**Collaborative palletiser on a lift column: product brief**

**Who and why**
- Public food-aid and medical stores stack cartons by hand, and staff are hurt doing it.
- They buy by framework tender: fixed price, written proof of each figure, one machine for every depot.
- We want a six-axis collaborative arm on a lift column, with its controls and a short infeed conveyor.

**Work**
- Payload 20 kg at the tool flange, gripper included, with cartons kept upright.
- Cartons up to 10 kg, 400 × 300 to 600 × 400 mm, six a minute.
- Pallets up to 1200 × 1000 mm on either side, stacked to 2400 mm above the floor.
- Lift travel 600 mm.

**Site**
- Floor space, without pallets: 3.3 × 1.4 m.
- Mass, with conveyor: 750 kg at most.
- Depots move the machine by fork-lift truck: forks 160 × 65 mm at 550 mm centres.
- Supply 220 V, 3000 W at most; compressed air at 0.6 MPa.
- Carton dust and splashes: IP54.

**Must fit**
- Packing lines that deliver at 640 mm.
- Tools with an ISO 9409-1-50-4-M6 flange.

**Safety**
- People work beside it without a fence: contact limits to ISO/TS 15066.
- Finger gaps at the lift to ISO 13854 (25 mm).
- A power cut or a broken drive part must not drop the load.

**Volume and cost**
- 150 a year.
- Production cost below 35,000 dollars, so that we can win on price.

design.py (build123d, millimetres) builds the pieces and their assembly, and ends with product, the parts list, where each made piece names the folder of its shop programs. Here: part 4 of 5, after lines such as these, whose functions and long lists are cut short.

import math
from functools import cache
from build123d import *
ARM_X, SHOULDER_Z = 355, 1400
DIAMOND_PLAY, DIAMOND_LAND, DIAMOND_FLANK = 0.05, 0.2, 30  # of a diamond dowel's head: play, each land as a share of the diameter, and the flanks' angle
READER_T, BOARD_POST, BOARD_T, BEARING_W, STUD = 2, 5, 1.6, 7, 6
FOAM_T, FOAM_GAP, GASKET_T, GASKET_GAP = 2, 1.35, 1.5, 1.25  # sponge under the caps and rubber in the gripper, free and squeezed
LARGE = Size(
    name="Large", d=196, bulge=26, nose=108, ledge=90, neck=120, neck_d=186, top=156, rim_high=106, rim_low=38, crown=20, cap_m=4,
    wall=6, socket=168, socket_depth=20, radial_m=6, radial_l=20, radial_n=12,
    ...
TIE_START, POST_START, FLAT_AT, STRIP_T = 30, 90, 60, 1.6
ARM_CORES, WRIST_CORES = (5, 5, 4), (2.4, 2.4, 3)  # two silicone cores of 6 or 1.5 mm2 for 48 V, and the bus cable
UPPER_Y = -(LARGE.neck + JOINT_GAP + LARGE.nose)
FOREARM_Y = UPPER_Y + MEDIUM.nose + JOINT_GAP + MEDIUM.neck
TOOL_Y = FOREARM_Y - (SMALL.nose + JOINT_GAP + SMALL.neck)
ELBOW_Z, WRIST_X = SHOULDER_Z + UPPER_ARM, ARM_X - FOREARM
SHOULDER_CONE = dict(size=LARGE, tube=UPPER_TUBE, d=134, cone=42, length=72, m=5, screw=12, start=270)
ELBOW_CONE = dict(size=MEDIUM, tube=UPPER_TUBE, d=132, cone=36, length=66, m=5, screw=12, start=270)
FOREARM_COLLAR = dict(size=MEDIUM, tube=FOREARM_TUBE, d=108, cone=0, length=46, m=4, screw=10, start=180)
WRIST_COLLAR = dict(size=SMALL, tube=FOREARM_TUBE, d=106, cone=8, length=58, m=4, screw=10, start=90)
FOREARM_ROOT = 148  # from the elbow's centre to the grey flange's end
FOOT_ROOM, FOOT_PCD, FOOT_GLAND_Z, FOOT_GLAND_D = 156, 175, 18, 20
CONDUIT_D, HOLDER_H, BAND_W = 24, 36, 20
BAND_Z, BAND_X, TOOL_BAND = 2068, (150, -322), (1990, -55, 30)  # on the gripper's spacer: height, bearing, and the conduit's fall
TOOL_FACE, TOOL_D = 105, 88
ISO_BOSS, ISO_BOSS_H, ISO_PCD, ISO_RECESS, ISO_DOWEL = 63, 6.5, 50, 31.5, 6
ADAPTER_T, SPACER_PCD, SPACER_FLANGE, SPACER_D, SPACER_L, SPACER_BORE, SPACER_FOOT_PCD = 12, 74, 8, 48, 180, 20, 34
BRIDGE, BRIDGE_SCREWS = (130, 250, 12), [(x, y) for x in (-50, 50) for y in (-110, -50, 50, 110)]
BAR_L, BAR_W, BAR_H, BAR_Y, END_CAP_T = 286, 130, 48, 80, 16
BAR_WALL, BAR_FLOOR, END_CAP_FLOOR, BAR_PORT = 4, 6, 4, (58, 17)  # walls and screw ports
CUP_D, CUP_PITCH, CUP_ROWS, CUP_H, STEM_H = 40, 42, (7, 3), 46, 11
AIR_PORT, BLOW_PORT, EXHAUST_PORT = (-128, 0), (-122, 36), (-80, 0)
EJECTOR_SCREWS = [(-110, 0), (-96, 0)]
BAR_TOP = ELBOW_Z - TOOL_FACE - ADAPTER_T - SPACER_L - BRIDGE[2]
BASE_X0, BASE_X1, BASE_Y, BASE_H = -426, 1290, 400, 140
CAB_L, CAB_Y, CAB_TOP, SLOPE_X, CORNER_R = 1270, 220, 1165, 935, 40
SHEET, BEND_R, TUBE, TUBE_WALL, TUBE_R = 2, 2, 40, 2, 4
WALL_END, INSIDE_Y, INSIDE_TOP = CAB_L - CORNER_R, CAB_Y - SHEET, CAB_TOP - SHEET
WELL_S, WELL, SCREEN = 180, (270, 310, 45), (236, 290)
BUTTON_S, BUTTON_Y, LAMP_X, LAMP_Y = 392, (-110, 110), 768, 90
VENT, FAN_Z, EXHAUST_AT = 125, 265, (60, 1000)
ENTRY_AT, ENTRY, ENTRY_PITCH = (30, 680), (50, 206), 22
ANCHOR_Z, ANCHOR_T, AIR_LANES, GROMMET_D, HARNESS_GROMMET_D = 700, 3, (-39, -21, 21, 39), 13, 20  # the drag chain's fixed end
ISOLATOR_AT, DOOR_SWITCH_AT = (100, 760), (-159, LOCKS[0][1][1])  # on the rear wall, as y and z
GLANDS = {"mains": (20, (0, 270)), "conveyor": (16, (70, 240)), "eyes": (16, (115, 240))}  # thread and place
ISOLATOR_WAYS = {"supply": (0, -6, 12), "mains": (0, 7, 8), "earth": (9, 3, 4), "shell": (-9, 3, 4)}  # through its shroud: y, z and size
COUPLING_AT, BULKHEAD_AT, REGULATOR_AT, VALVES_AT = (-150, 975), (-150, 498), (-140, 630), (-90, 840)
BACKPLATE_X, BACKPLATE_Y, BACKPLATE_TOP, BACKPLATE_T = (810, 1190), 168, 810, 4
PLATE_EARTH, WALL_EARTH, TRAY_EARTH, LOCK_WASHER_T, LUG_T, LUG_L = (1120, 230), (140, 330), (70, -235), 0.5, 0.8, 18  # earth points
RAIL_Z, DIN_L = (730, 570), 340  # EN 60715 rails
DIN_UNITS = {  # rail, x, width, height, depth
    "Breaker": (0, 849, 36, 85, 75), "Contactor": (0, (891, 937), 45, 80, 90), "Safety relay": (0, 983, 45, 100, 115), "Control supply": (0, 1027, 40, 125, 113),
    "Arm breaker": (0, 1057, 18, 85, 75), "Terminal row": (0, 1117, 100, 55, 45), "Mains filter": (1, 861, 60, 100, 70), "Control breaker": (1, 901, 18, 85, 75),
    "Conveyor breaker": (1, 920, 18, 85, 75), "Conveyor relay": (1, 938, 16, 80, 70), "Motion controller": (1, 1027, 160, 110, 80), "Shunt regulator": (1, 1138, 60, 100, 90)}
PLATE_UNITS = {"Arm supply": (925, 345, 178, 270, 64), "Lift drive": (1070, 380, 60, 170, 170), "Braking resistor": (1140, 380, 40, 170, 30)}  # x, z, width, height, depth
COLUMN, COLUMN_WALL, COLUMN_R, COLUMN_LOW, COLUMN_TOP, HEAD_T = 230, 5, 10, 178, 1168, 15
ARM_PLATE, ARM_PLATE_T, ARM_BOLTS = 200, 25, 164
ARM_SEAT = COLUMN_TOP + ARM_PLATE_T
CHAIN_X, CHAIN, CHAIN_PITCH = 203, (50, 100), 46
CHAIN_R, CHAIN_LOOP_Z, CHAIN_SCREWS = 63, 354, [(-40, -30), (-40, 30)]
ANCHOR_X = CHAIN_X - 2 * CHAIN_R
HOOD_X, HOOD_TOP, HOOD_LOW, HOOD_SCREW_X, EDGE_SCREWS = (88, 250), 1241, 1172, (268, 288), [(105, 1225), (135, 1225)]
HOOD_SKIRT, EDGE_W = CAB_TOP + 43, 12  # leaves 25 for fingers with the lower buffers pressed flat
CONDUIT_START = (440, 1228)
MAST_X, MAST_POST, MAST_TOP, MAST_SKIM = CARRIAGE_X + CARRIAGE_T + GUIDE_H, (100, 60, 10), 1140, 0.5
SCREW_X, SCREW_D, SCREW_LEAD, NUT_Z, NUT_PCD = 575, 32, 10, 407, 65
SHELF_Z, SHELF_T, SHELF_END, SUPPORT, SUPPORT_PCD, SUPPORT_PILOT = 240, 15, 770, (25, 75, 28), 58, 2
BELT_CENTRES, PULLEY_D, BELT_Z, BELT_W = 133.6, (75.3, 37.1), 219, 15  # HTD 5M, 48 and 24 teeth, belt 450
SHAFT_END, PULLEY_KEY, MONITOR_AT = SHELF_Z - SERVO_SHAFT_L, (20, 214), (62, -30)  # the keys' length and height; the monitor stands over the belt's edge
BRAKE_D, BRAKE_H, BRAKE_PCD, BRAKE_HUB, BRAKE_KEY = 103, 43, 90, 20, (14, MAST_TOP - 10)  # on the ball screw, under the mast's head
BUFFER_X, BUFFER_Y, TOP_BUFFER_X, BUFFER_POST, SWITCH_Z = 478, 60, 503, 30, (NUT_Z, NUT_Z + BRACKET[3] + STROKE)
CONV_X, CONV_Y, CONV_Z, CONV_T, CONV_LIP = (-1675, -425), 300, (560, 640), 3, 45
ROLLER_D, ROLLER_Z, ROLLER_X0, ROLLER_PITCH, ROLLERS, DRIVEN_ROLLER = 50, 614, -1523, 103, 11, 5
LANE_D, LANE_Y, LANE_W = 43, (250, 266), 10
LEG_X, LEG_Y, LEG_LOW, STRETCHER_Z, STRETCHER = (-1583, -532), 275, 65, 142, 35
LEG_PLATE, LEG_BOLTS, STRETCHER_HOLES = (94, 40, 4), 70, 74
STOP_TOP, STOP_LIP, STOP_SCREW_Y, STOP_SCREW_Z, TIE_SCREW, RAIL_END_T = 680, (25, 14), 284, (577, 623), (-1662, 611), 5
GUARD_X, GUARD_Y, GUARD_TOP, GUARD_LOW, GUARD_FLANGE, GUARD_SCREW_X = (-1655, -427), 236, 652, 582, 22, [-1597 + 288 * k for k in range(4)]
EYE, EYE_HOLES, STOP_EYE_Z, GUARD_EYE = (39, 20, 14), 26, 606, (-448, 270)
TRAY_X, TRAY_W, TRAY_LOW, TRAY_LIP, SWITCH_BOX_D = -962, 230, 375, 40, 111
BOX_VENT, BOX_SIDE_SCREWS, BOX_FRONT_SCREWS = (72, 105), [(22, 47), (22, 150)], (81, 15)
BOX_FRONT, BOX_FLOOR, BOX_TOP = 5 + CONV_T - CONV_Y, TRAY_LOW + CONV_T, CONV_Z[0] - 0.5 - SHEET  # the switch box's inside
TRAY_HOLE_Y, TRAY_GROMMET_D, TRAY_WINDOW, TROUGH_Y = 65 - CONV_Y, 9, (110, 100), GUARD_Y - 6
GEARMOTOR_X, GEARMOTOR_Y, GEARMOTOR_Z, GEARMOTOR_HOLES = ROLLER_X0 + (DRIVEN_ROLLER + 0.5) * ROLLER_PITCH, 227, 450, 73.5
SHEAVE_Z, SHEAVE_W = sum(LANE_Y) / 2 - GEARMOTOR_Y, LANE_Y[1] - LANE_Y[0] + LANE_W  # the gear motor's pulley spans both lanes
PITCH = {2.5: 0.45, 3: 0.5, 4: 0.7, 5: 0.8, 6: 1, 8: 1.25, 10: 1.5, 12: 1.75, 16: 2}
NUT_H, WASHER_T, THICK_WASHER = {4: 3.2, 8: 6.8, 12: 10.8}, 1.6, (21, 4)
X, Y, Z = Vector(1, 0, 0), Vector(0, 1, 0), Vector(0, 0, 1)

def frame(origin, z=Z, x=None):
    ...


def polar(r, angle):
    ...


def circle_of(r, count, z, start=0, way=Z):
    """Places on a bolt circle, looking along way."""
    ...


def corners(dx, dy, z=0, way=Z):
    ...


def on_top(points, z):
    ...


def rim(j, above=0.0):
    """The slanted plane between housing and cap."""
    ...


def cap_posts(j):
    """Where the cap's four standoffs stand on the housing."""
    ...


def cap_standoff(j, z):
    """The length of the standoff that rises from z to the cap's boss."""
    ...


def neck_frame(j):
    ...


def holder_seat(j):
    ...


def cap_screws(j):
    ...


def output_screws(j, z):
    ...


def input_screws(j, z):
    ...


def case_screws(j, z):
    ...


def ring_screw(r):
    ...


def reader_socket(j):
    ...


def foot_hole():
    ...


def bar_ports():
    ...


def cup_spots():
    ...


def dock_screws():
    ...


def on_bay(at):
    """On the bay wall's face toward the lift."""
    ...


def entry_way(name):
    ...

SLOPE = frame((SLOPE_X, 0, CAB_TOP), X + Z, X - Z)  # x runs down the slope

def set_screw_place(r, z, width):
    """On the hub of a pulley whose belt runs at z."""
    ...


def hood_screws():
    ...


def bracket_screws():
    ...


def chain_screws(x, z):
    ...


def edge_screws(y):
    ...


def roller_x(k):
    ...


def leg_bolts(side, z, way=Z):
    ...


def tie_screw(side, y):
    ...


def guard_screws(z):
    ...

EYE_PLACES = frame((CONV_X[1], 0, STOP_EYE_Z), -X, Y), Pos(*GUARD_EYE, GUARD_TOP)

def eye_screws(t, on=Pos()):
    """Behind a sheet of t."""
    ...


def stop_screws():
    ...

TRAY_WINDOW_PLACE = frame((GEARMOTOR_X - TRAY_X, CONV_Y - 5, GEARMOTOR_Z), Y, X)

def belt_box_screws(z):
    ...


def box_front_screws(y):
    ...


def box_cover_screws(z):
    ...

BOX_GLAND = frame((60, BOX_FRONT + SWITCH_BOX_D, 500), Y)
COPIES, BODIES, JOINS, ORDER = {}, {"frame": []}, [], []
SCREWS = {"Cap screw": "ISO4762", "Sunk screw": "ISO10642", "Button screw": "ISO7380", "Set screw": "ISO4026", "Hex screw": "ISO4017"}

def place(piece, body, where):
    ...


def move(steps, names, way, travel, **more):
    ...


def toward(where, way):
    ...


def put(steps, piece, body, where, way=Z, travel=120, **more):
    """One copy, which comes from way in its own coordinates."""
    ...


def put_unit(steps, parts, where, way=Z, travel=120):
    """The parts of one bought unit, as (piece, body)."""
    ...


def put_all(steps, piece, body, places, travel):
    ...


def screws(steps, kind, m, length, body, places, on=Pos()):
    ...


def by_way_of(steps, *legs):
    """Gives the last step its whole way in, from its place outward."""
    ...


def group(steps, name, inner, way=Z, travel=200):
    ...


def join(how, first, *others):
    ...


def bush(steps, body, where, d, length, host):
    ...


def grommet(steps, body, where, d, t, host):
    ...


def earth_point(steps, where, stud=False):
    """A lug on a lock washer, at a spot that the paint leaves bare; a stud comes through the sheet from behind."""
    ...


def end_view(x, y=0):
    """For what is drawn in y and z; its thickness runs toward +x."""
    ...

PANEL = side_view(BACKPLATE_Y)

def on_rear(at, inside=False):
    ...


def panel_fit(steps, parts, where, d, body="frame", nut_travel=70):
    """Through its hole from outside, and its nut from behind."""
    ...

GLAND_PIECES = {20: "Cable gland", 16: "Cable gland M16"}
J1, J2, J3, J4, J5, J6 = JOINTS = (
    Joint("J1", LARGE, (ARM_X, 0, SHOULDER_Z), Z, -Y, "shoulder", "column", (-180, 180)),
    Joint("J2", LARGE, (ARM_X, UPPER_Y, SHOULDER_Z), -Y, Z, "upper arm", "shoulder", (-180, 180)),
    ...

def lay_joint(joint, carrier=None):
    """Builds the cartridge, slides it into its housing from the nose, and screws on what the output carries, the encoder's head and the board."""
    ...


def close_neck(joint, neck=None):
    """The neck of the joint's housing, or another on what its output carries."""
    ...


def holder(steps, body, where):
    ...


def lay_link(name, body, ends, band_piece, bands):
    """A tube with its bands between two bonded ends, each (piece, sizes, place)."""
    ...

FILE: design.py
def lay_arm():
    neck = {joint: joint.place * neck_frame(joint.size) for joint in JOINTS}
    seat, steps = Pos(ARM_X, 0, COLUMN_TOP), lay_joint(J1, "Foot")
    bush(steps, "column", J1.place * foot_hole(), FOOT_GLAND_D, 18, J1.copies["hub"])
    put(steps, "Arm plate", "column", seat, -Z)
    screws(steps, "Cap", 8, 30, "column", circle_of(FOOT_PCD / 2, 8, 9, 22.5, -Z), seat)
    screws(steps, "Button", 5, 6, J1.housed, [holder_seat(LARGE)], J1.place)  # blanks the holder's thread
    group(ORDER, "J1", steps)
    for bolt in corners(ARM_BOLTS, ARM_BOLTS, ARM_PLATE_T):
        screws(ORDER, "Cap", 12, 40, "column", [bolt], seat)
        by_way_of(ORDER, Z * 44, X * bolt.position.X)
    hood, top = [], Pos(0, 0, HOOD_TOP)
    cover = put(hood, "Chain hood", "column", top)
    join("clamp", put(hood, "Safety edge", "column", Pos(), -Z, 30), cover)
    put(hood, "Edge terminal", "column", Pos(), -Y, 30)
    screws(hood, "Button", 4, 8, "column", edge_screws(ARM_PLATE / 2 + SHEET))
    ends = place("Drag chain", "column", top * Pos(CHAIN_X, 0, -SHEET)), place("Drag chain loop", "frame", Pos(ANCHOR_X, 0, ANCHOR_Z - ANCHOR_T))
    ORDER.append({"put": list(ends), "in_place": "threaded"})  # up through the roof, link by link
    screws(ORDER, "Button", 5, 12, "frame", chain_screws(ANCHOR_X, ANCHOR_Z))
    by_way_of(ORDER, Z * 25, X * 60, Y * -700)
    group(ORDER, "hood", hood)
    by_way_of(ORDER, Z * 1, X * -45, Z * 100)
    screws(ORDER, "Button", 4, 8, "column", [p * Pos(0, 0, SHEET) for p in hood_screws()], seat)
    screws(ORDER, "Button", 5, 12, "column", chain_screws(CHAIN_X, HOOD_TOP))
    put(ORDER, "Conduit bracket", "column", frame((CONDUIT_START[0], ARM_PLATE / 2 + 5, CONDUIT_START[1]), -Y, X), -Z)
    screws(ORDER, "Button", 4, 10, "column", [p * Pos(0, 0, 5) for p in bracket_screws()], seat)
    holders = [holder(ORDER, "column", frame((CONDUIT_START[0], ARM_PLATE / 2 + 5, CONDUIT_START[1]), Y, X))]

    group(ORDER, "J2", lay_joint(J2), -Y)
    close_neck(J1)
    holders.append(holder(ORDER, J2.housed, J2.place * holder_seat(LARGE) * Rot(0, 0, 90)))
    steps, more = lay_link("Upper tube", "upper arm", [("Shoulder cone", SHOULDER_CONE, neck[J2]), ("Elbow cone", ELBOW_CONE, neck[J3])], "Upper band", [Pos(ARM_X, UPPER_Y, BAND_Z)])
    group(ORDER, "upper arm", steps)
    close_neck(J2)
    group(ORDER, "J3", lay_joint(J3))
    close_neck(J3)
    group(ORDER, "J4", lay_joint(J4, "Forearm flange"), Y)
    close_neck(J4)
    root = J4.place * frame((0, 0, -FOREARM_ROOT), -Z)
    steps, last = lay_link("Forearm tube", "forearm", [("Forearm collar", FOREARM_COLLAR, root), ("Wrist collar", WRIST_COLLAR, neck[J5])], "Forearm band",
                           [frame((x, FOREARM_Y, ELBOW_Z), X, Z) for x in BAND_X])
    group(ORDER, "forearm", steps, -X)
    close_neck(J4, root)
    group(ORDER, "J5", lay_joint(J5), -X)
    close_neck(J5)
    group(ORDER, "J6", lay_joint(J6, "Tool flange"), -Y)
    close_neck(J6)
    for joint in JOINTS:
        j = joint.size
        put(ORDER, f"{j.name} cap gasket", joint.housed, joint.place * Location(rim(j)))
        for x, y, z in cap_posts(j):
            put(ORDER, f"Cap standoff M{j.cap_m}x{cap_standoff(j, z)}", joint.housed, joint.place * Pos(x, y, z), Z, 60)
        put(ORDER, f"{j.name} cap", joint.housed, joint.place)
        screws(ORDER, "Cap", j.cap_m, 8, joint.housed, cap_screws(j), joint.place)
        by_way_of(ORDER, toward(joint.place, Z * 40))
    return holders + more + last


BAR_PLACES = [Pos(WRIST_X, TOOL_Y + y, BAR_TOP - BAR_H / 2) for y in (-BAR_Y, BAR_Y)]


def lay_gripper():
    """Gives the conduit's last holder."""
    face = J6.place * Pos(0, 0, -TOOL_FACE)
    join("press", put(ORDER, "Dowel 6x15", "tool", face * Pos(ISO_PCD / 2, 0, -7.5), -Z, 30), J6.copies["hub"])
    put(ORDER, "Tool adapter", "tool", face, -Z)
    screws(ORDER, "Cap", 6, 14, "tool", circle_of(ISO_PCD / 2, 4, 6.5 - ADAPTER_T, 45, -Z), face)
    spacer, bridge = face * Pos(0, 0, -ADAPTER_T), Pos(WRIST_X, TOOL_Y, BAR_TOP)
    stem = put(ORDER, "Tool spacer", "tool", spacer, -Z)
    screws(ORDER, "Cap", 5, 18, "tool", circle_of(SPACER_PCD / 2, 6, -SPACER_FLANGE, 30, -Z), spacer)
    z, bearing, fall = TOOL_BAND
    band_place = Pos(WRIST_X, TOOL_Y, z) * Rot(0, 0, bearing)
    join("clamp", put(ORDER, "Tool band", "tool", band_place, -Z), stem)
    put(ORDER, "Gripper bridge", "tool", bridge, -Z)
    screws(ORDER, "Sunk", 6, 25, "tool", circle_of(SPACER_FOOT_PCD / 2, 4, 0, 45, -Z), bridge)
    for k, here in enumerate(BAR_PLACES):
        steps, top = [], BAR_H / 2
        put(steps, "Gripper bar", "tool", here)
        for piece in ("Ejector gasket", "Ejector"):
            put(steps, piece, "tool", here * Pos(0, 0, top - BAR_FLOOR - GASKET_GAP), -X)
        screws(steps, "Button", 4, 12, "tool", on_top(EJECTOR_SCREWS, top), here)
        put_all(steps, "Air fitting", "tool", [here * p for p in on_top([AIR_PORT, BLOW_PORT], top)], 30)
        put(steps, "Silencer", "tool", here * Pos(*EXHAUST_PORT, top))
        for way in (-X, X):
            end = here * frame(way * (BAR_L / 2), way)
            put(steps, "Bar gasket", "tool", end)
            put(steps, "Bar end cap", "tool", end * Pos(0, 0, GASKET_GAP))
            screws(steps, "Cap", 5, 25, "tool", on_top(bar_ports(), GASKET_GAP + END_CAP_T - 5.5), end)
        spots = [here * p for p in on_top(cup_spots(), -top)]
        stems, cups = [place("Cup stem", "tool", p) for p in spots], [place("Suction cup", "tool", p * Pos(0, 0, -STEM_H)) for p in spots]
        move(steps, stems + cups, -Z, 30)
        group(ORDER, f"bar {k + 1}", steps, -Z)
    screws(ORDER, "Cap", 6, 18, "tool", on_top(BRIDGE_SCREWS, BRIDGE[2]), bridge)  # with thread sealant: their holes open into the vacuum
    return holder(ORDER, "tool", band_place * frame((SPACER_D / 2 + 14, 0, 0), X, (0, *polar(1, -fall))))


GEARMOTOR = frame((GEARMOTOR_X, GEARMOTOR_Y, GEARMOTOR_Z), Y, -X)
TRAY = Pos(TRAY_X, 0, 0)
CONVEYOR_EARTH = TRAY * Pos(*TRAY_EARTH, BOX_FLOOR)


def lay_stand():
    steps, legs = [], {}
    for x in LEG_X:
        cross = put(steps, "Cross stretcher", "frame", frame((x, TUBE / 2 - LEG_Y, STRETCHER_Z), Y, -Z), X)
        for side in (-1, 1):
            legs[x, side] = join("weld", put(steps, "Conveyor leg", "frame", Pos(x, side * LEG_Y, LEG_LOW), Y * side), cross)
            join("weld", put(steps, "Leg plate", "frame", Pos(x, side * LEG_Y, CONV_Z[0])), legs[x, side])
        if x == LEG_X[0]:
            longs = {side: join("weld", put(steps, "Long stretcher", "frame", frame((x + TUBE / 2, side * LEG_Y, STRETCHER_Z), X, -Z), X), legs[x, side]) for side in (-1, 1)}
    for side, stretcher in longs.items():
        join("weld", stretcher, legs[LEG_X[1], side])
    join("weld", put(steps, "Dock bracket", "frame", Pos()), cross)
    for (x, side), leg in legs.items():
        join("press", put(steps, "Leg insert", "frame", Pos(x, side * LEG_Y, LEG_LOW), -Z), leg)
        foot = []
        put_unit(foot, [("Foot stud", "frame"), ("Foot pad", "frame")], Pos(x, side * LEG_Y, 0))
        put(foot, "Nut M12", "frame", Pos(x, side * LEG_Y, LEG_LOW - 4 - NUT_H[12]))  # locks the height
        group(steps, f"foot of {leg}", foot, -Z, 120)
    return steps


def lay_conveyor():
    steps = []
    hanger = put(steps, "Drive tray", "frame", TRAY)
    join("weld", put(steps, "Gearmotor plate", "frame", GEARMOTOR, Y), hanger)
    sides = [frame((TRAY_X + x, BOX_FRONT, BOX_FLOOR), X, Y) for x in (-TRAY_W / 2, TRAY_W / 2 - CONV_T)]
    for where in sides:
        join("weld", put(steps, "Belt box side", "frame", end_view(where.position.X), Y), hanger)
        join("weld", put(steps, "Switch box side", "frame", where, Y), hanger)
    rails = {side: join("weld", put(steps, name, "frame", Pos()), hanger) for side, name in ((-1, "Near rail"), (1, "Far rail"))}
    for side, rail in rails.items():
        join("weld", put(steps, "Rail end", "frame", end_view(CONV_X[1] - RAIL_END_T, side * STOP_SCREW_Y)), rail)
    group(steps, "stand", lay_stand(), -Z)
    screws(steps, "Cap", 8, 20, "frame", [p for side in rails for p in leg_bolts(side, CONV_Z[0] - LEG_PLATE[2], -Z)])
    put_all(steps, "Nut M8", "frame", [p for side in rails for p in leg_bolts(side, CONV_Z[0] + CONV_T)], 20)
    put(steps, "End tie", "frame", Pos(), -X)
    screws(steps, "Button", 6, 10, "frame", [tie_screw(side, CONV_Y) for side in rails])
    put(steps, "End stop", "frame", Pos(), X)
    screws(steps, "Button", 6, 10, "frame", stop_screws())
    put(steps, "Photo eye", "frame", EYE_PLACES[0], Z, 20)
    screws(steps, "Button", 4, 10, "frame", eye_screws(CONV_T, EYE_PLACES[0]))

    motor = []
    put_unit(motor, [("Gearmotor case", "frame"), ("Gearmotor shaft", "conveyor motor")], GEARMOTOR)
    put(motor, "Gearmotor pulley", "conveyor motor", GEARMOTOR)
    screws(motor, "Set", 5, 8, "conveyor motor", [set_screw_place(14.5, SHEAVE_Z, SHEAVE_W)], GEARMOTOR)
    group(steps, "gear motor", motor, -Y, 60)
    screws(steps, "Cap", 6, 16, "frame", corners(GEARMOTOR_HOLES, GEARMOTOR_HOLES, 5), GEARMOTOR)
    put(steps, "Box terminals", "frame", TRAY, Y, 100)
    screws(steps, "Button", 4, 10, "frame", box_front_screws(BOX_FRONT - CONV_T), TRAY)
    for where, inside, face, way in zip(sides, (CONV_T, -6), (0, CONV_T), (-Z, Z)):
        put_unit(steps, [("Box filter", "frame"), ("Box mat", "frame")], where * Pos(0, 0, inside), X, 120)
        screws(steps, "Button", 4, 8, "frame", [frame((*at, face), way) for at in BOX_SIDE_SCREWS], where)
    earth_point(steps, CONVEYOR_EARTH)
    grommet(steps, "frame", frame((TRAY_X, TRAY_HOLE_Y, TRAY_LOW), -Z), TRAY_GROMMET_D, CONV_T, hanger)
    dial = frame((TRAY_X, 5 - CONV_Y, TRAY_LOW + 93), -Y, X)
    join("press", *put_unit(steps, [("Speed controller", "frame"), ("Speed dial", "frame")], dial))
    screws(steps, "Button", 3, 8, "frame", on_top([(0, -48), (0, 48)], 4), dial)
    lid = []
    put(lid, "Switch box cover", "frame", TRAY)
    panel_fit(lid, [GLAND_PIECES[16]], TRAY * BOX_GLAND, 16, nut_travel=20)
    group(steps, "switch box cover", lid)
    by_way_of(steps, Y * 60, Z * 250)
    screws(steps, "Button", 4, 6, "frame", box_cover_screws(BOX_FLOOR + SHEET), TRAY)

    for k in range(ROLLERS):
        names = [place(piece, body, frame((roller_x(k), 0, ROLLER_Z), Y)) for piece, body in (("Roller axle", "frame"), ("Roller", f"roller {k + 1}"))]
        steps.append({"put": names, "from": [0, 0, 1], "travel": 80})
    screws(steps, "Button", 8, 16, "frame", [frame((roller_x(k), side * CONV_Y, ROLLER_Z), Y * side) for side in rails for k in range(ROLLERS)])
    belts = [place("Roller belt", "frame", frame((roller_x(k), LANE_Y[(k + (k > DRIVEN_ROLLER)) % 2], ROLLER_Z), Y)) for k in range(ROLLERS - 1) if k != DRIVEN_ROLLER]
    for k in (DRIVEN_ROLLER, DRIVEN_ROLLER + 1):  # each drives half of the rollers
        belts.append(place("Drive belt", "frame", frame((GEARMOTOR_X, LANE_Y[k % 2], GEARMOTOR_Z), Y, (roller_x(k) - GEARMOTOR_X, 0, ROLLER_Z - GEARMOTOR_Z))))
    steps.extend({"put": [name], "in_place": "wound"} for name in belts)  # endless and elastic: looped over each roller as it goes in
    put(steps, "Belt box cover", "frame", TRAY * TRAY_WINDOW_PLACE)
    screws(steps, "Button", 3, 6, "frame", belt_box_screws(SHEET), TRAY * TRAY_WINDOW_PLACE)
    guard = []
    cover = put(guard, "Belt guard", "frame", Pos())
    join("weld", put(guard, "Guard end", "frame", end_view(GUARD_X[0]), -Y), cover)
    put(guard, "Photo eye", "frame", EYE_PLACES[1], Z, 20)
    screws(guard, "Button", 4, 10, "frame", eye_screws(SHEET, EYE_PLACES[1]))
    group(steps, "belt guard", guard)
    screws(steps, "Cap", 4, 8, "frame", guard_screws(GUARD_TOP))
    group(ORDER, "conveyor", steps, -X)
    screws(ORDER, "Cap", 8, 14, "frame", [frame((BASE_X0 - CONV_T, y, z), -X) for y, z in dock_screws()])


def copies(piece, shape):
    return [where * shape for where in COPIES[piece]]


# ================================================================ Cables
def via(body, at, way, on=Pos()):
    return [body, [round(v, 1) for v in (on * Pos(at)).position], [round(v, 3) for v in toward(on, Vector(way).normalized())]]


def backward(points):
    return [[body, at, [-v for v in way]] for body, at, way in points[::-1]]


def cable(d, finish, *runs):
    return {"d": d, "finish": finish, "through": [point for run in runs for point in run]}


def run(body, *points):
    """Through plain points; the way at each is that of its neighbours, or is given as three more numbers."""
    spots = [Vector(p[:3]) for p in points]
    legs = [(b - a).normalized() for a, b in zip(spots, spots[1:])]
    ways = [p[3:] or legs[max(k - 1, 0)] + legs[min(k, len(legs) - 1)] for k, p in enumerate(points)]
    return [via(body, at, way) for at, way in zip(spots, ways)]


def lane(cores, k):
    """Where core k lies in its bundle."""
    return Vector(polar(0.6 * max(cores), (150, 30, 270)[k]))


def plug_mouth(j, cores, k, name, across):
    """Where core k leaves its plug; the last core is the bus."""
    x, y = j.plugs[name if k < 2 else "neck_bus" if name == "neck" else "bore_bus"]
    return Vector(x, y, j.board_z + BOARD_T + 3) + across * ((k - 0.5) * 1.1 * cores[k] if k < 2 else 0)


def down_the_bore(joint, cores, k, plug="bore"):
    """From the board down the output tube."""
    j, bend, spot = joint.size, 3.2 * cores[k], lane(cores, k)
    mouth = plug_mouth(j, cores, k, plug, X)
    top = spot + Z * mouth.Z
    way = (top - mouth).normalized()
    points = [(joint.housed, mouth, way), (joint.housed, top - way * bend, way), (joint.housed, top - Z * bend, -Z), (joint.driven, spot + Z * (j.output + 10), -Z)]
    return [via(*point, joint.place) for point in points]


def out_of_the_neck(joint, cores, k):
    """From the board down beside the motor and out through the neck."""
    j, bend = joint.size, 3.2 * cores[k]
    mouth, r = plug_mouth(j, cores, k, "neck", Y), j.d / 2 - j.wall - 1 - cores[k] / 2
    x, y, top = math.sqrt(r ** 2 - mouth.Y ** 2), mouth.Y, mouth.Z
    low = (k - 0.5) * 1.1 * cores[0]
    points = [(mouth, X), ((x - bend, y, top), X), ((x, y, top - bend), -Z), ((r, low, bend), -Z), ((r + bend, low, 0), X)]
    return [via(joint.housed, *point, joint.place) for point in points[mouth.X > x - bend - 2:]]


def joint_leads(joint):
    """Motor, brake and encoder to the top of the drive board, through the housing's bulge. The motor's wires leave it along its axis."""
    j, top, leads = joint.size, joint.size.board_z + BOARD_T, []

    def round_the_rim(d, x, y, z, gap):
        """Up past the board's edge and into a plug's mouth."""
        bend = 3.2 * d
        far = min(-j.stretch - math.sqrt((j.board_d / 2) ** 2 - y ** 2) + 2 * d, x - gap) - bend
        return [((far, y, z - bend), Z), ((far + bend, y, z), X), ((x, y, z), X)]

    for y in (-j.lead - 0.2, 0, j.lead + 0.2):
        start = [((j.lead / 2 + 2 - j.stator_d / 2, y, j.stack_top + j.winding), Z), ((-j.brake_d / 2 - j.lead / 2 - 1.5, y, j.plate_top + 2), Z - X * 0.4)]
        leads.append((j.lead, "orange silicone", start + round_the_rim(j.lead, -j.stretch - j.board_d / 2, y, top + 1.3 * j.lead, 3 * j.lead)))
    x, y = j.plugs["brake"]
    leads.append((1.6, "red PVC", [((-math.sqrt((j.brake_d / 2) ** 2 - y ** 2), y, j.brake_top - 6), -X), *round_the_rim(1.6, x, y, top + 2, 2)]))
    socket = reader_socket(j)
    leads.append((1.6, "grey PVC", [((socket * Pos(0, 0, -1)).position, toward(socket, Z)), *round_the_rim(1.6, *j.plugs["encoder"], top + 2, 2)]))
    return [cable(d, finish, [via(joint.housed, *point, joint.place) for point in points]) for d, finish, points in leads]


def terminal(name, end, across=0.0, copy=0):
    """On top (1) or underneath (-1) of a unit on the backplate, looking away from it."""
    if name in DIN_UNITS:
        rail, x, w, h, d = DIN_UNITS[name]
        x, z = x[copy] if isinstance(x, tuple) else x, RAIL_Z[rail]
        return x + across, BACKPLATE_Y - BACKPLATE_T - d + 18, z + end * (h / 2 - 8), 0, -1, 0
    x, z, w, h, d = PLATE_UNITS[name]
    return x + across, BACKPLATE_Y - BACKPLATE_T - d, z + end * (h / 2 - 15), 0, -1, 0


def wire(d, finish, first, last, *between, y=10):
    """From one terminal to another, in front of the backplate's units."""
    middle = between or [((first[0] + last[0]) / 2, y, (first[2] + last[2]) / 2)]
    return cable(d, finish + " PVC", run("frame", first, *middle, (*last[:3], *(-v for v in last[3:]))))


def up_the_chain(x, y, *start):
    """From the cabinet through the anchor, round the loop and up the drag chain; x and y are its place in the rising run."""
    fixed = [(ANCHOR_X - x, y, z, 0, 0, -1) for z in (ANCHOR_Z + 20, CHAIN_LOOP_Z)]
    rising = [(CHAIN_X + x, y, z, 0, 0, 1) for z in (CHAIN_LOOP_Z + 30, INSIDE_TOP + 2)]
    return run("frame", *start, *fixed, (ANCHOR_X + CHAIN_R, y, CHAIN_LOOP_Z - CHAIN_R - x, 1, 0, 0)) + run("column", *rising)


def out_of_the_bay(name):
    """From the control bay through the cable entry."""
    return [(*(on_bay(ENTRY_AT) * entry_way(name) * Pos(0, 0, z)).position, -1, 0, 0) for z in (-22, 16)]


def past_the_lift(name, z):
    """From the control bay toward the rear wall, tied along the plain wall."""
    return [*out_of_the_bay(name), (715, 140, (z + ENTRY_AT[1]) / 2), (630, 196, z, -1, 0, 0), (440, 196, z, -1, 0, 0), (280, 165, z)]


def inward(points):
    return [(x, y, z, *(-v for v in way)) for x, y, z, *way in points[::-1]]


def lug(where):
    return (*(where * Pos(6 - LUG_L, 0, LOCK_WASHER_T + 2.6)).position, *toward(where, -X))

def lay_cables(holders):
    def held(k, sign=1):
        body, where = holders[k]
        return [via(body, (0, 0, 0), X * sign, where)]

    gland_z, bar_top, harness = ARM_SEAT + FOOT_GLAND_Z, BAR_TOP + 10, []
    for k, finish in enumerate(("red silicone", "black silicone", "green PUR")):
        arm, wrist, (x, y, _) = (ARM_CORES, k), (WRIST_CORES, k), lane(ARM_CORES, k)
        supply = up_the_chain(y, x, terminal("Terminal row", -1, 12 * k - 24), (980, 10, 690 + 6 * k), *past_the_lift(f"arm {k}", 800 + 7 * k), (150, 60, 800 + 7 * k))
        supply += run("column", (CHAIN_X + 45, x, gland_z - y, 1, 0, 0), (ARM_X - 45, x, gland_z - y, 1, 0, 0), (ARM_X + y, x, gland_z + 45, 0, 0, 1))
        runs = [(ARM_CORES, supply, down_the_bore(J1, *arm)), (ARM_CORES, out_of_the_neck(J1, *arm), down_the_bore(J2, *arm)),
                (ARM_CORES, out_of_the_neck(J2, *arm), out_of_the_neck(J3, *arm)), (ARM_CORES, down_the_bore(J3, *arm), out_of_the_neck(J4, *arm)),
                (WRIST_CORES, down_the_bore(J4, *wrist, "wrist"), out_of_the_neck(J5, *wrist)), (WRIST_CORES, down_the_bore(J5, *wrist), out_of_the_neck(J6, *wrist))]
        harness += [cable(cores[k], finish, first, backward(second)) for cores, first, second in runs]
    start, mouth = (225, 76, 1204, 1, 0.3, 0.25), (-365, TOOL_Y - 8, 1958)  # the controller keeps J5 and J6 within the conduit's slack
    conduit = cable(CONDUIT_D, "black nylon", run("column", start, (275, 93, 1219)), held(0),
                    run("column", (600, 130, 1244), (722, 10, 1262), (712, -150, 1220), (590, -215, 1188), (400, -200, 1185)), run("shoulder", (290, -235, 1200, -0.4, -0.8, 0.45), (335, -300, 1240, 1, 0, 0.3)),
                    run("upper arm", (440, -262, 1285, 1, 0.4, 0.8)), held(1, -1), run("upper arm", (484, UPPER_Y, 1520), (474, UPPER_Y, 1750)), held(2),
                    run("upper arm", (450, -275, 2132, -0.5, -0.8, 0.3), (355, -325, 2132), (225, -305, 2155), (118, -255, 2260), (160, -205, 2368), (262, -135, 2402, 0.5, 0.85, 0)), run("elbow", (268, -62, 2378, -1, 1.5, -1)), held(3, -1),
                    run("forearm", (-90, FOREARM_Y, 2334, -1, 0, 0)), held(4, -1), run("forearm", (-480, -48, 2332, -1, -0.3, -0.2), (-572, -100, 2280, -0.4, -0.6, -0.8)), run("wrist", (-585, -185, 2180), (-540, -262, 2075)), held(5),
                    run("tool", (*mouth, 1, 0.6, -0.1)))
    tubes = []
    for k, here in enumerate(BAR_PLACES):
        (ax, ay, _), (bx, by, _) = (here * Pos(*AIR_PORT)).position, (here * Pos(*BLOW_PORT)).position
        tubes += [cable(8, "red PU", run("tool", (*mouth, 1, 0, -0.3), (-335, TOOL_Y - 50 + 85 * k, 1975), (-420, TOOL_Y - 86 + 136 * k, 1985), (-520, ay, 2015 - 10 * k), (ax + 18, ay, 2072 - 40 * k), (ax, ay, 2010 - 20 * k, 0, 0, -1), (ax, ay, bar_top, 0, 0, -1))),
                  cable(8, "blue PU", run("tool", (*mouth, 1, 0, 0.5), (-365 - 10 * k, TOOL_Y - 35 + 70 * k, 2060 - 20 * k), (-440, TOOL_Y - 50 + 100 * k, 2112 - 50 * k), (-505, TOOL_Y - 48 + 110 * k, 2040), (-565, by, 2085 - 30 * k), (bx, by, 2010, 0, 0, -1), (bx, by, bar_top, 0, 0, -1)))]
    valves = (SHEET + 22, VALVES_AT[0], VALVES_AT[1] - 25)
    tubes += [cable(8, finish, up_the_chain(0, y, (valves[0] - 10, valves[1] + y, valves[2], 0, 0, -1)), run("column", (CHAIN_X - 30, y, 1195, -1, 0, 0), (144 - y / 3, min(y, 30), 1195, -1, 0, 0), (106, 38 + y / 2, 1195, 0, 1, 0), (144 - y / 3, 80, 1195, 1, 0, 0), start))
              for y, finish in zip(AIR_LANES, ("red PU", "blue PU") * 2)]  # from here to the gripper all four run inside the conduit
    tubes += [cable(8, "blue PU", run("frame", (-66, *REGULATOR_AT, -1, 0, 0), (-135, BULKHEAD_AT[0], 565, 0, 0, -1), (-60, *BULKHEAD_AT, 1, 0, 0), (20, *BULKHEAD_AT, 1, 0, 0), (60, -140, 560, 0, 0, 1), (valves[0] - 10, -130, valves[2], 0, 0, 1))),
              cable(8, "blue PU", run("frame", (-30, *COUPLING_AT, 1, 0, 0), (20, *COUPLING_AT, 1, 0, 0), (62, -160, 920, 0, 0, -1), (70, -155, 690, 0, 0, -1), (10, *REGULATOR_AT, -1, 0, 0)))]

    def back(where, depth):
        return (*(where * Pos(0, 0, -depth)).position, *toward(where, -Z))

    def isolator(way):
        """From its terminal out through the shroud."""
        y, z, _ = ISOLATOR_WAYS[way]
        return [(x, ISOLATOR_AT[0] + y, ISOLATOR_AT[1] + z, 1, 0, 0) for x in (60, 90)]

    def gland(name):
        """Through the rear wall, inward."""
        return [(x, *GLANDS[name][1], 1, 0, 0) for x in (-50, 20)]

    def safety(end, across):
        return terminal("Safety relay", end, across)

    def controller(end, across):
        return terminal("Motion controller", end, across)

    def lead(d, finish, *points):
        return cable(d, finish + " PVC", run("frame", *points))

    servo, green, far_leg = (SCREW_X + BELT_CENTRES + 56, 0, SHELF_Z + 130, 1, 0, 0), "green and yellow", LEG_Y - TUBE / 2 - 6
    dial, box_gland, strip_z = (TRAY_X, 86 - CONV_Y, TRAY_LOW + 93, 0, 1, 0), (TRAY * BOX_GLAND).position, TRAY_LOW + BOX_FRONT_SCREWS[1] + 12
    strip = [(TRAY_X + x, BOX_FRONT + 9, strip_z, 0, 0, 1) for x in (60, -50, 35)]
    stop_eye, edge = (CONV_X[1] - EYE[2] / 2, EYE[0] / 2, STOP_EYE_Z, 0, 1, 0), (EDGE_SCREWS[1][0] + 8, ARM_PLATE / 2 - 8, EDGE_SCREWS[1][1])
    reset, start_button = (back(SLOPE * Pos(BUTTON_S, y, 0), 40) for y in BUTTON_Y)
    mains = [
        cable(12, "black rubber", run("frame", (1860, -730, 6), (1620, -860, 6), (1290, -660, 6), (900, -440, 6), (545, -425, 6), (245, -470, 8), (90, -450, 70), (-20, -385, 152), (-150, -250, 147), (-160, -70, 180),
                                      *gland("mains"), (60, 50, 275), (85, 105, 350), (135, 105, 690), *inward(isolator("supply")))),
        lead(8, "black", *isolator("mains"), (150, 130, 810), *inward(past_the_lift("mains", 860)), (850, 55, 760), *inward([terminal("Breaker", 1)])),
        lead(4, green, *isolator("earth"), (150, 145, 800), *inward(past_the_lift("earth", 845)), (850, -30, 520), (900, 30, 190), (1040, 110, 215), *inward([lug(PANEL * Pos(*PLATE_EARTH, BACKPLATE_T))])),
        lead(4, green, *isolator("shell"), (110, 80, 720), (40, 85, 420), (10, 100, 335), *inward([lug(on_rear(WALL_EARTH, True))])),
        wire(6, "black", terminal("Breaker", -1), terminal("Mains filter", 1)), wire(6, "black", terminal("Mains filter", -1), terminal("Contactor", 1), y=-20),
        wire(6, "black", terminal("Contactor", -1), terminal("Contactor", 1, copy=1)), wire(6, "black", terminal("Contactor", -1, copy=1), terminal("Arm supply", 1)),
        wire(6, "black", terminal("Contactor", -1, 10, 1), terminal("Lift drive", 1), y=-60),
        wire(6, "black", terminal("Mains filter", -1, 15), terminal("Control breaker", -1), y=50), wire(4, "black", terminal("Control breaker", 1), terminal("Control supply", 1), y=-30)]
    direct = [
        wire(9, "red", terminal("Arm supply", 1, 50), terminal("Arm breaker", 1), y=-40), wire(9, "red", terminal("Arm breaker", -1), terminal("Shunt regulator", -1)),
        wire(9, "red", terminal("Shunt regulator", 1), terminal("Terminal row", 1)), wire(4, "red", terminal("Shunt regulator", -1, 15), terminal("Braking resistor", 1)),
        wire(9, "black", terminal("Arm supply", 1, 70), terminal("Shunt regulator", -1, -15)), wire(9, "black", terminal("Shunt regulator", 1, 15), terminal("Terminal row", 1, 15)),  # 0 V
        wire(4, "black", terminal("Shunt regulator", -1, 24), terminal("Braking resistor", 1, 10)),
        wire(3, "blue", terminal("Control supply", -1), controller(1, 0)), wire(3, "blue", terminal("Control supply", -1, -10), safety(1, 18)),
        wire(4, "blue", terminal("Control supply", -1, 15), terminal("Lift drive", 1, -20), y=-30),
        wire(4, "grey", (CAB_L - 58, 50, FAN_Z + 52, -1, 0, 0), terminal("Control supply", -1, 10), (1150, -50, 480))]
    guards = [
        wire(5, "yellow", back(SLOPE * Pos(BUTTON_S, 0, 0), 55), safety(1, 10), (1080, -10, 800)), wire(4, "grey", reset, safety(1, 3), (1090, -40, 810)),
        *[wire(4, "blue", safety(-1, 6 * k - 18), terminal("Contactor", 1, 12, k)) for k in (0, 1)],  # coil and mirror contact
        wire(4, "yellow", safety(-1, 0), controller(1, -30)), wire(5, "yellow", safety(-1, 8), terminal("Lift drive", 1, -10), y=-40), wire(4, "yellow", safety(-1, 16), terminal("Terminal row", 1, -30)),
        wire(4, "yellow", (SHEET + 44, *DOOR_SWITCH_AT, 1, 0, 0), safety(1, -4), (110, -120, 330), (150, -40, 220), (180, 110, 225), *inward(past_the_lift("door", 260)), (900, -10, 720)),
        cable(4, "yellow PUR", up_the_chain(5.5, 0, safety(1, -11), (900, -5, 740), *past_the_lift("edge", 825), (150, 60, 825)), run("column", (CHAIN_X - 25, 20, 1220, -1, 1, 0), (165, 70, 1225), (*edge, -1, 0, 0))),
        cable(3, "yellow PUR", run("column", (EDGE_SCREWS[0][0], edge[1] - 8, edge[2], 0, -1, 0), (EDGE_SCREWS[0][0], 65, 1215, 0, -1, -1), (HOOD_X[0] + 7, 45, HOOD_SKIRT - 10, -1, -1, 0))),
        wire(4, "yellow", (SCREW_X + MONITOR_AT[0], MONITOR_AT[1], SHELF_Z + SHELF_T + 26, 0, 0, 1), safety(-1, -6), (650, -30, 480), (730, 20, 600), *inward(out_of_the_bay("belt")), (900, 0, 650)),
        wire(5, "blue", (SCREW_X + BRAKE_D / 2, 0, MAST_TOP - 30, 1, 0, 0), safety(1, -18), (690, 20, 1000), (725, 20, 800), *inward(out_of_the_bay("brake")), (900, 0, 770))]
    controls = [
        wire(5, "green", controller(-1, 0), terminal("Lift drive", 1, 15), y=-50), wire(5, "green", controller(1, 50), terminal("Terminal row", -1, 25)),
        wire(9, "orange", terminal("Lift drive", -1), servo, (960, -60, 480), *out_of_the_bay("servo"), (745, 35, 530), (790, 20, 420)),
        wire(6, "green", terminal("Lift drive", -1, 15), (*servo[:2], servo[2] + 12, 1, 0, 0), (960, -80, 500), *out_of_the_bay("encoder"), (752, 10, 540), (788, -10, 430)),
        wire(6, "grey", back(SLOPE * Pos(WELL_S, 0, -WELL[2]), 36), controller(1, -20), (950, -30, 800)), wire(4, "grey", start_button, controller(1, 30), (1100, -10, 790)),
        wire(5, "grey", (SHEET + 50, VALVES_AT[0], VALVES_AT[1] + 40, 1, 0, 0), controller(1, -60), (115, 40, 890), *inward(past_the_lift("valves", 900)), (900, 20, 690)),
        *[wire(4, "grey", back(Pos(LAMP_X, y, CAB_TOP), 30), controller(1, -45 + y / 20), (750, y / 3 + 30, 880), *inward(out_of_the_bay(f"lamp {k}")), (910, 5, 700)) for k, y in enumerate((LAMP_Y, -LAMP_Y))],
        *[wire(4, "grey", (MAST_X + 8, 85, z, 1, 0, 0), controller(-1, -60), (680, 75, (z + ENTRY_AT[1]) / 2), *inward(out_of_the_bay(f"switch {k}")), (890, 20, 580)) for k, z in enumerate(SWITCH_Z)]]
    conveyor = [
        wire(6, "black", terminal("Contactor", -1, -10, 1), terminal("Conveyor breaker", 1)), wire(4, "black", terminal("Conveyor breaker", -1), terminal("Conveyor relay", -1), y=60),
        wire(3, "blue", controller(1, -72), terminal("Conveyor relay", 1, 4), y=60),
        wire(8, "black", terminal("Conveyor relay", 1, -4), strip[0], (890, 30, 612), *past_the_lift("conveyor", 300), (130, 90, 255), *inward(gland("conveyor")),
             (-220, 100, 147, -1, 0.3, 0), (-400, 176, 148, -1, 0.4, 0.1), (-478, 208, 178), (LEG_X[1], far_leg, 240, 0, 0, 1), (LEG_X[1], far_leg, 500, 0, 0, 1), (-620, 262, 550, -1, 0, 0), (-740, 262, 553, -1, 0, 0),
             (-830, 160, 545), (-890, -60, 520), (*(box_gland + Y * 30), 0, -1, 0), (*(box_gland - Y * 30), 0, -1, 0)),
        wire(5, "black", strip[1], dial, (TRAY_X - 45, -235, 450), (TRAY_X - 22, -195, 468)), wire(4, green, strip[2], lug(CONVEYOR_EARTH), (TRAY_X + 25, -255, 412), (TRAY_X + 25, -238, 390)),
        wire(6, "black", (TRAY_X, TRAY_HOLE_Y, TRAY_LOW + 53, 0, 0, -1), (GEARMOTOR_X, GEARMOTOR_Y - 200, GEARMOTOR_Z - 20, 0, -1, 0), (TRAY_X, TRAY_HOLE_Y, TRAY_LOW - 10, 0, 0, -1), (TRAY_X - 10, TRAY_HOLE_Y + 30, 275),
             (TRAY_X + 150, -120, 290), (TRAY_X + 160, -80, 400), (TRAY_X + 100, -50, 435)),
        wire(4, "grey", (GUARD_EYE[0] - EYE[0] / 2, GUARD_EYE[1], GUARD_TOP + EYE[2] / 2, -1, 0, 0), stop_eye, (-490, 300, 662), (-490, 338, 640), (-470, 315, 552), (-450, 230, 545), (-436, 120, 590)),
        wire(6, "grey", stop_eye, controller(-1, -40), (-436, 110, 585), (-460, 200, 545), (LEG_X[1] + 12, far_leg, 480, 0, 0, -1), (LEG_X[1] + 12, far_leg, 240, 0, 0, -1),
             (-472, 216, 176), (-400, 186, 146, 1, -0.4, -0.1), (-220, 125, 145, 1, -0.2, 0), *gland("eyes"), (130, 120, 275), *inward(past_the_lift("eyes", 320)), (900, 20, 570))]
    return harness + [lead for joint in JOINTS for lead in joint_leads(joint)] + [conduit] + tubes + mains + direct + guards + controls + conveyor


# ================================================================ Pieces
GREY, DARK, BLACK, SILVER, ORANGE = "#c2c5d0 paint", "#2e3b42 paint", "#30343b paint", "#b8bbc6 paint", "#ee7a3a plastic"
S235, DC01, AL = "mild steel S235", "steel DC01", "aluminium 6061-T6"


def made(material, finish, *names):
    return {name: {"folder": name.lower().replace(" ", "_"), "material": material, "finish": finish} for name in names}


def bought(name, material, finish, grams, *threads, **more):
    return {"bought": name, "material": material, "finish": finish, "grams": grams, **({"threads": [t for group in threads for t in group]} if threads else {}), **more}


def thread(places, d, length, male=False, pitch=None):
    """From each place, inward."""
    return [{"male": male, "d": d, "pitch": pitch or PITCH[d], "from": [round(v, 3) for v in p.position], "to": [round(v, 3) for v in (p * Pos(0, 0, -length)).position]} for p in places]


def barrel(d, length):
    return thread([Pos()], d, length, True, 1.5)


def joint_pieces(j):
    g, n = j.grams, j.name + " "
    reducer = f"strain wave reducer, hollow high-torque unit {j.frame}, {j.ratio} to 1, {j.rated} N m, with crossed roller bearing"
    motor = f"frameless torque motor {j.stator_d} x {j.stack}, bore {j.rotor_bore}, {j.torque} N m, 48 V {j.watts} W, {j.amps} A peak"
    bearing = f"thin section bearing {j.bearing[0]} x {j.bearing[1]} x {BEARING_W}, radial"
    brake = f"spring-applied brake {j.brake_nm} N m, 48 V 13 W, hollow, bore {j.brake_seat}"

    def post(length, m, flats, material, finish, density):
        return bought(f"hexagon standoff M{m} x {length}, {flats:g} across, male and female", material, finish, round(length * flats ** 2 * density / 1200, 1),
                      thread([Pos()], m, STUD, True), thread([Pos(0, 0, length)], m, STUD + 1))

    return {
        **made("aluminium A356", SILVER, n + "housing"), **made("PC-ABS", ORANGE, n + "cap"), **made("foam", "black rubber", n + "cap gasket"),  # closed-cell EPDM
        **made(AL, "aluminium", n + "motor case", n + "end plate", n + "encoder plate", n + "output hub"), **made("steel C45", "blackened steel", n + "rotor shaft", n + "encoder hub"),
        **made("stainless steel 304", "stainless steel", n + "output tube"), **made("FR4", "green", n + "drive board"),
        n + "reducer case": bought(reducer, "alloy steel", "grey steel", g["case"], thread(case_screws(j, j.back), j.back_m, 2.5 * j.back_m)),
        n + "reducer output": bought(reducer, "bearing steel", "bright steel", g["output"], thread(output_screws(j, j.output), j.out_m, 2.25 * j.out_m)),
        n + "wave generator": bought(reducer, "alloy steel", "bright steel", g["input"], thread(input_screws(j, j.input), j.in_m, 9)),
        n + "stator": bought(motor, "laminated silicon steel", "steel", g["stack"]), n + "windings": bought(motor, "copper, potted", "copper", g["windings"]),
        n + "rotor": bought(motor, "steel ring with neodymium magnets", "nickel", g["rotor"]),
        n + "inner race": bought(bearing, "bearing steel", "bright steel", g["bearing"] / 2), n + "outer race": bought(bearing, "bearing steel", "bright steel", g["bearing"] / 2),
        n + "wave washer": bought(f"bearing preload wave washer for a {j.bearing[1]} bore", "spring steel", "blackened steel", 2),
        n + "brake magnet": bought(brake, "steel", "zinc steel", g["brake"]), n + "brake disc": bought(brake, "steel", "grey steel", g["disc"]),
        n + "motor encoder ring": bought(f"magnetic encoder ring {j.ring_d}, incremental", "steel", "black", j.ring_d / 2, thread([ring_screw(j.ring_d / 2)], 3, (j.ring_d - j.ring_seat) / 2)),
        n + "output encoder ring": bought(f"magnetic encoder ring {j.ring_d}, absolute 19 bit", "steel", "black", j.ring_d / 2),
        n + "encoder reader": bought(f"dual magnetic encoder reader for {j.ring_d} rings, 3.3 V", "FR4 board", "green", j.post_r / 1.5),
        n + "reader post": post(j.post_l, j.post_m, j.post_flats, "aluminium", "aluminium", 2.7),
        n + "board post": bought(f"aluminium round spacer M{j.post_m} x {BOARD_POST}, plain, outside {2 * j.post_m:g}", "aluminium", "aluminium", 0.3),
        n + "gap pad": bought(f"thermal gap pad {j.pad[1] - j.pad[0]} x {2 * j.pad[2]} x {BOARD_POST}, 6 W/mK, self-adhesive", "silicone", "grey rubber", round(j.pad[2] / 2.5)),
        n + "pull dowel": bought(f"pull dowel DIN 7979 D {j.dowel} x {2.5 * j.dowel:g}, hardened", "steel", "bright steel", round(j.dowel ** 3 / 75, 1)),
        n + "diamond dowel": bought(f"diamond locating pin, head {j.dowel - DIAMOND_PLAY:g} x {j.diamond_l:g}, shank {j.shank} p6 x {j.shank_l}, hardened", "steel", "bright steel", round(j.dowel * j.shank * j.shank_l / 105, 1)),
        **{f"Cap standoff M{j.cap_m}x{cap_standoff(j, z)}": post(cap_standoff(j, z), j.cap_m, j.cap_m + 2.5, "steel", "zinc steel", 7.8) for x, y, z in cap_posts(j)},
        n + "neck strip": bought(f"self-adhesive cover strip {j.socket_depth} x {STRIP_T}", "PVC", "#b8bbc6 plastic", round(j.neck_d * j.socket_depth / 240), flexible=True),
        n + "joint seal": bought(f"lip seal, machined to size, {j.socket} x {j.flange_d + 1} x 7", "rubber NBR", "black rubber", j.socket / 4)}


def standard_pieces():
    pieces = {}
    for name in COPIES:
        kind, _, size = name.rpartition(" ")
        if kind in (*SCREWS, "Nut", "Dowel", "Washer") and size[-1].isdigit():
            pieces[name] = {"bought": f"{dict(SCREWS, Nut='ISO4032', Dowel='ISO2338', Washer='ISO7089')[kind]} {size}"}
        elif kind in ("Cable bush", "Grommet"):
            pieces[name] = {"bought": f"rubber {kind.lower()} {size}", "material": "rubber CR", "finish": "black rubber"}
    return pieces
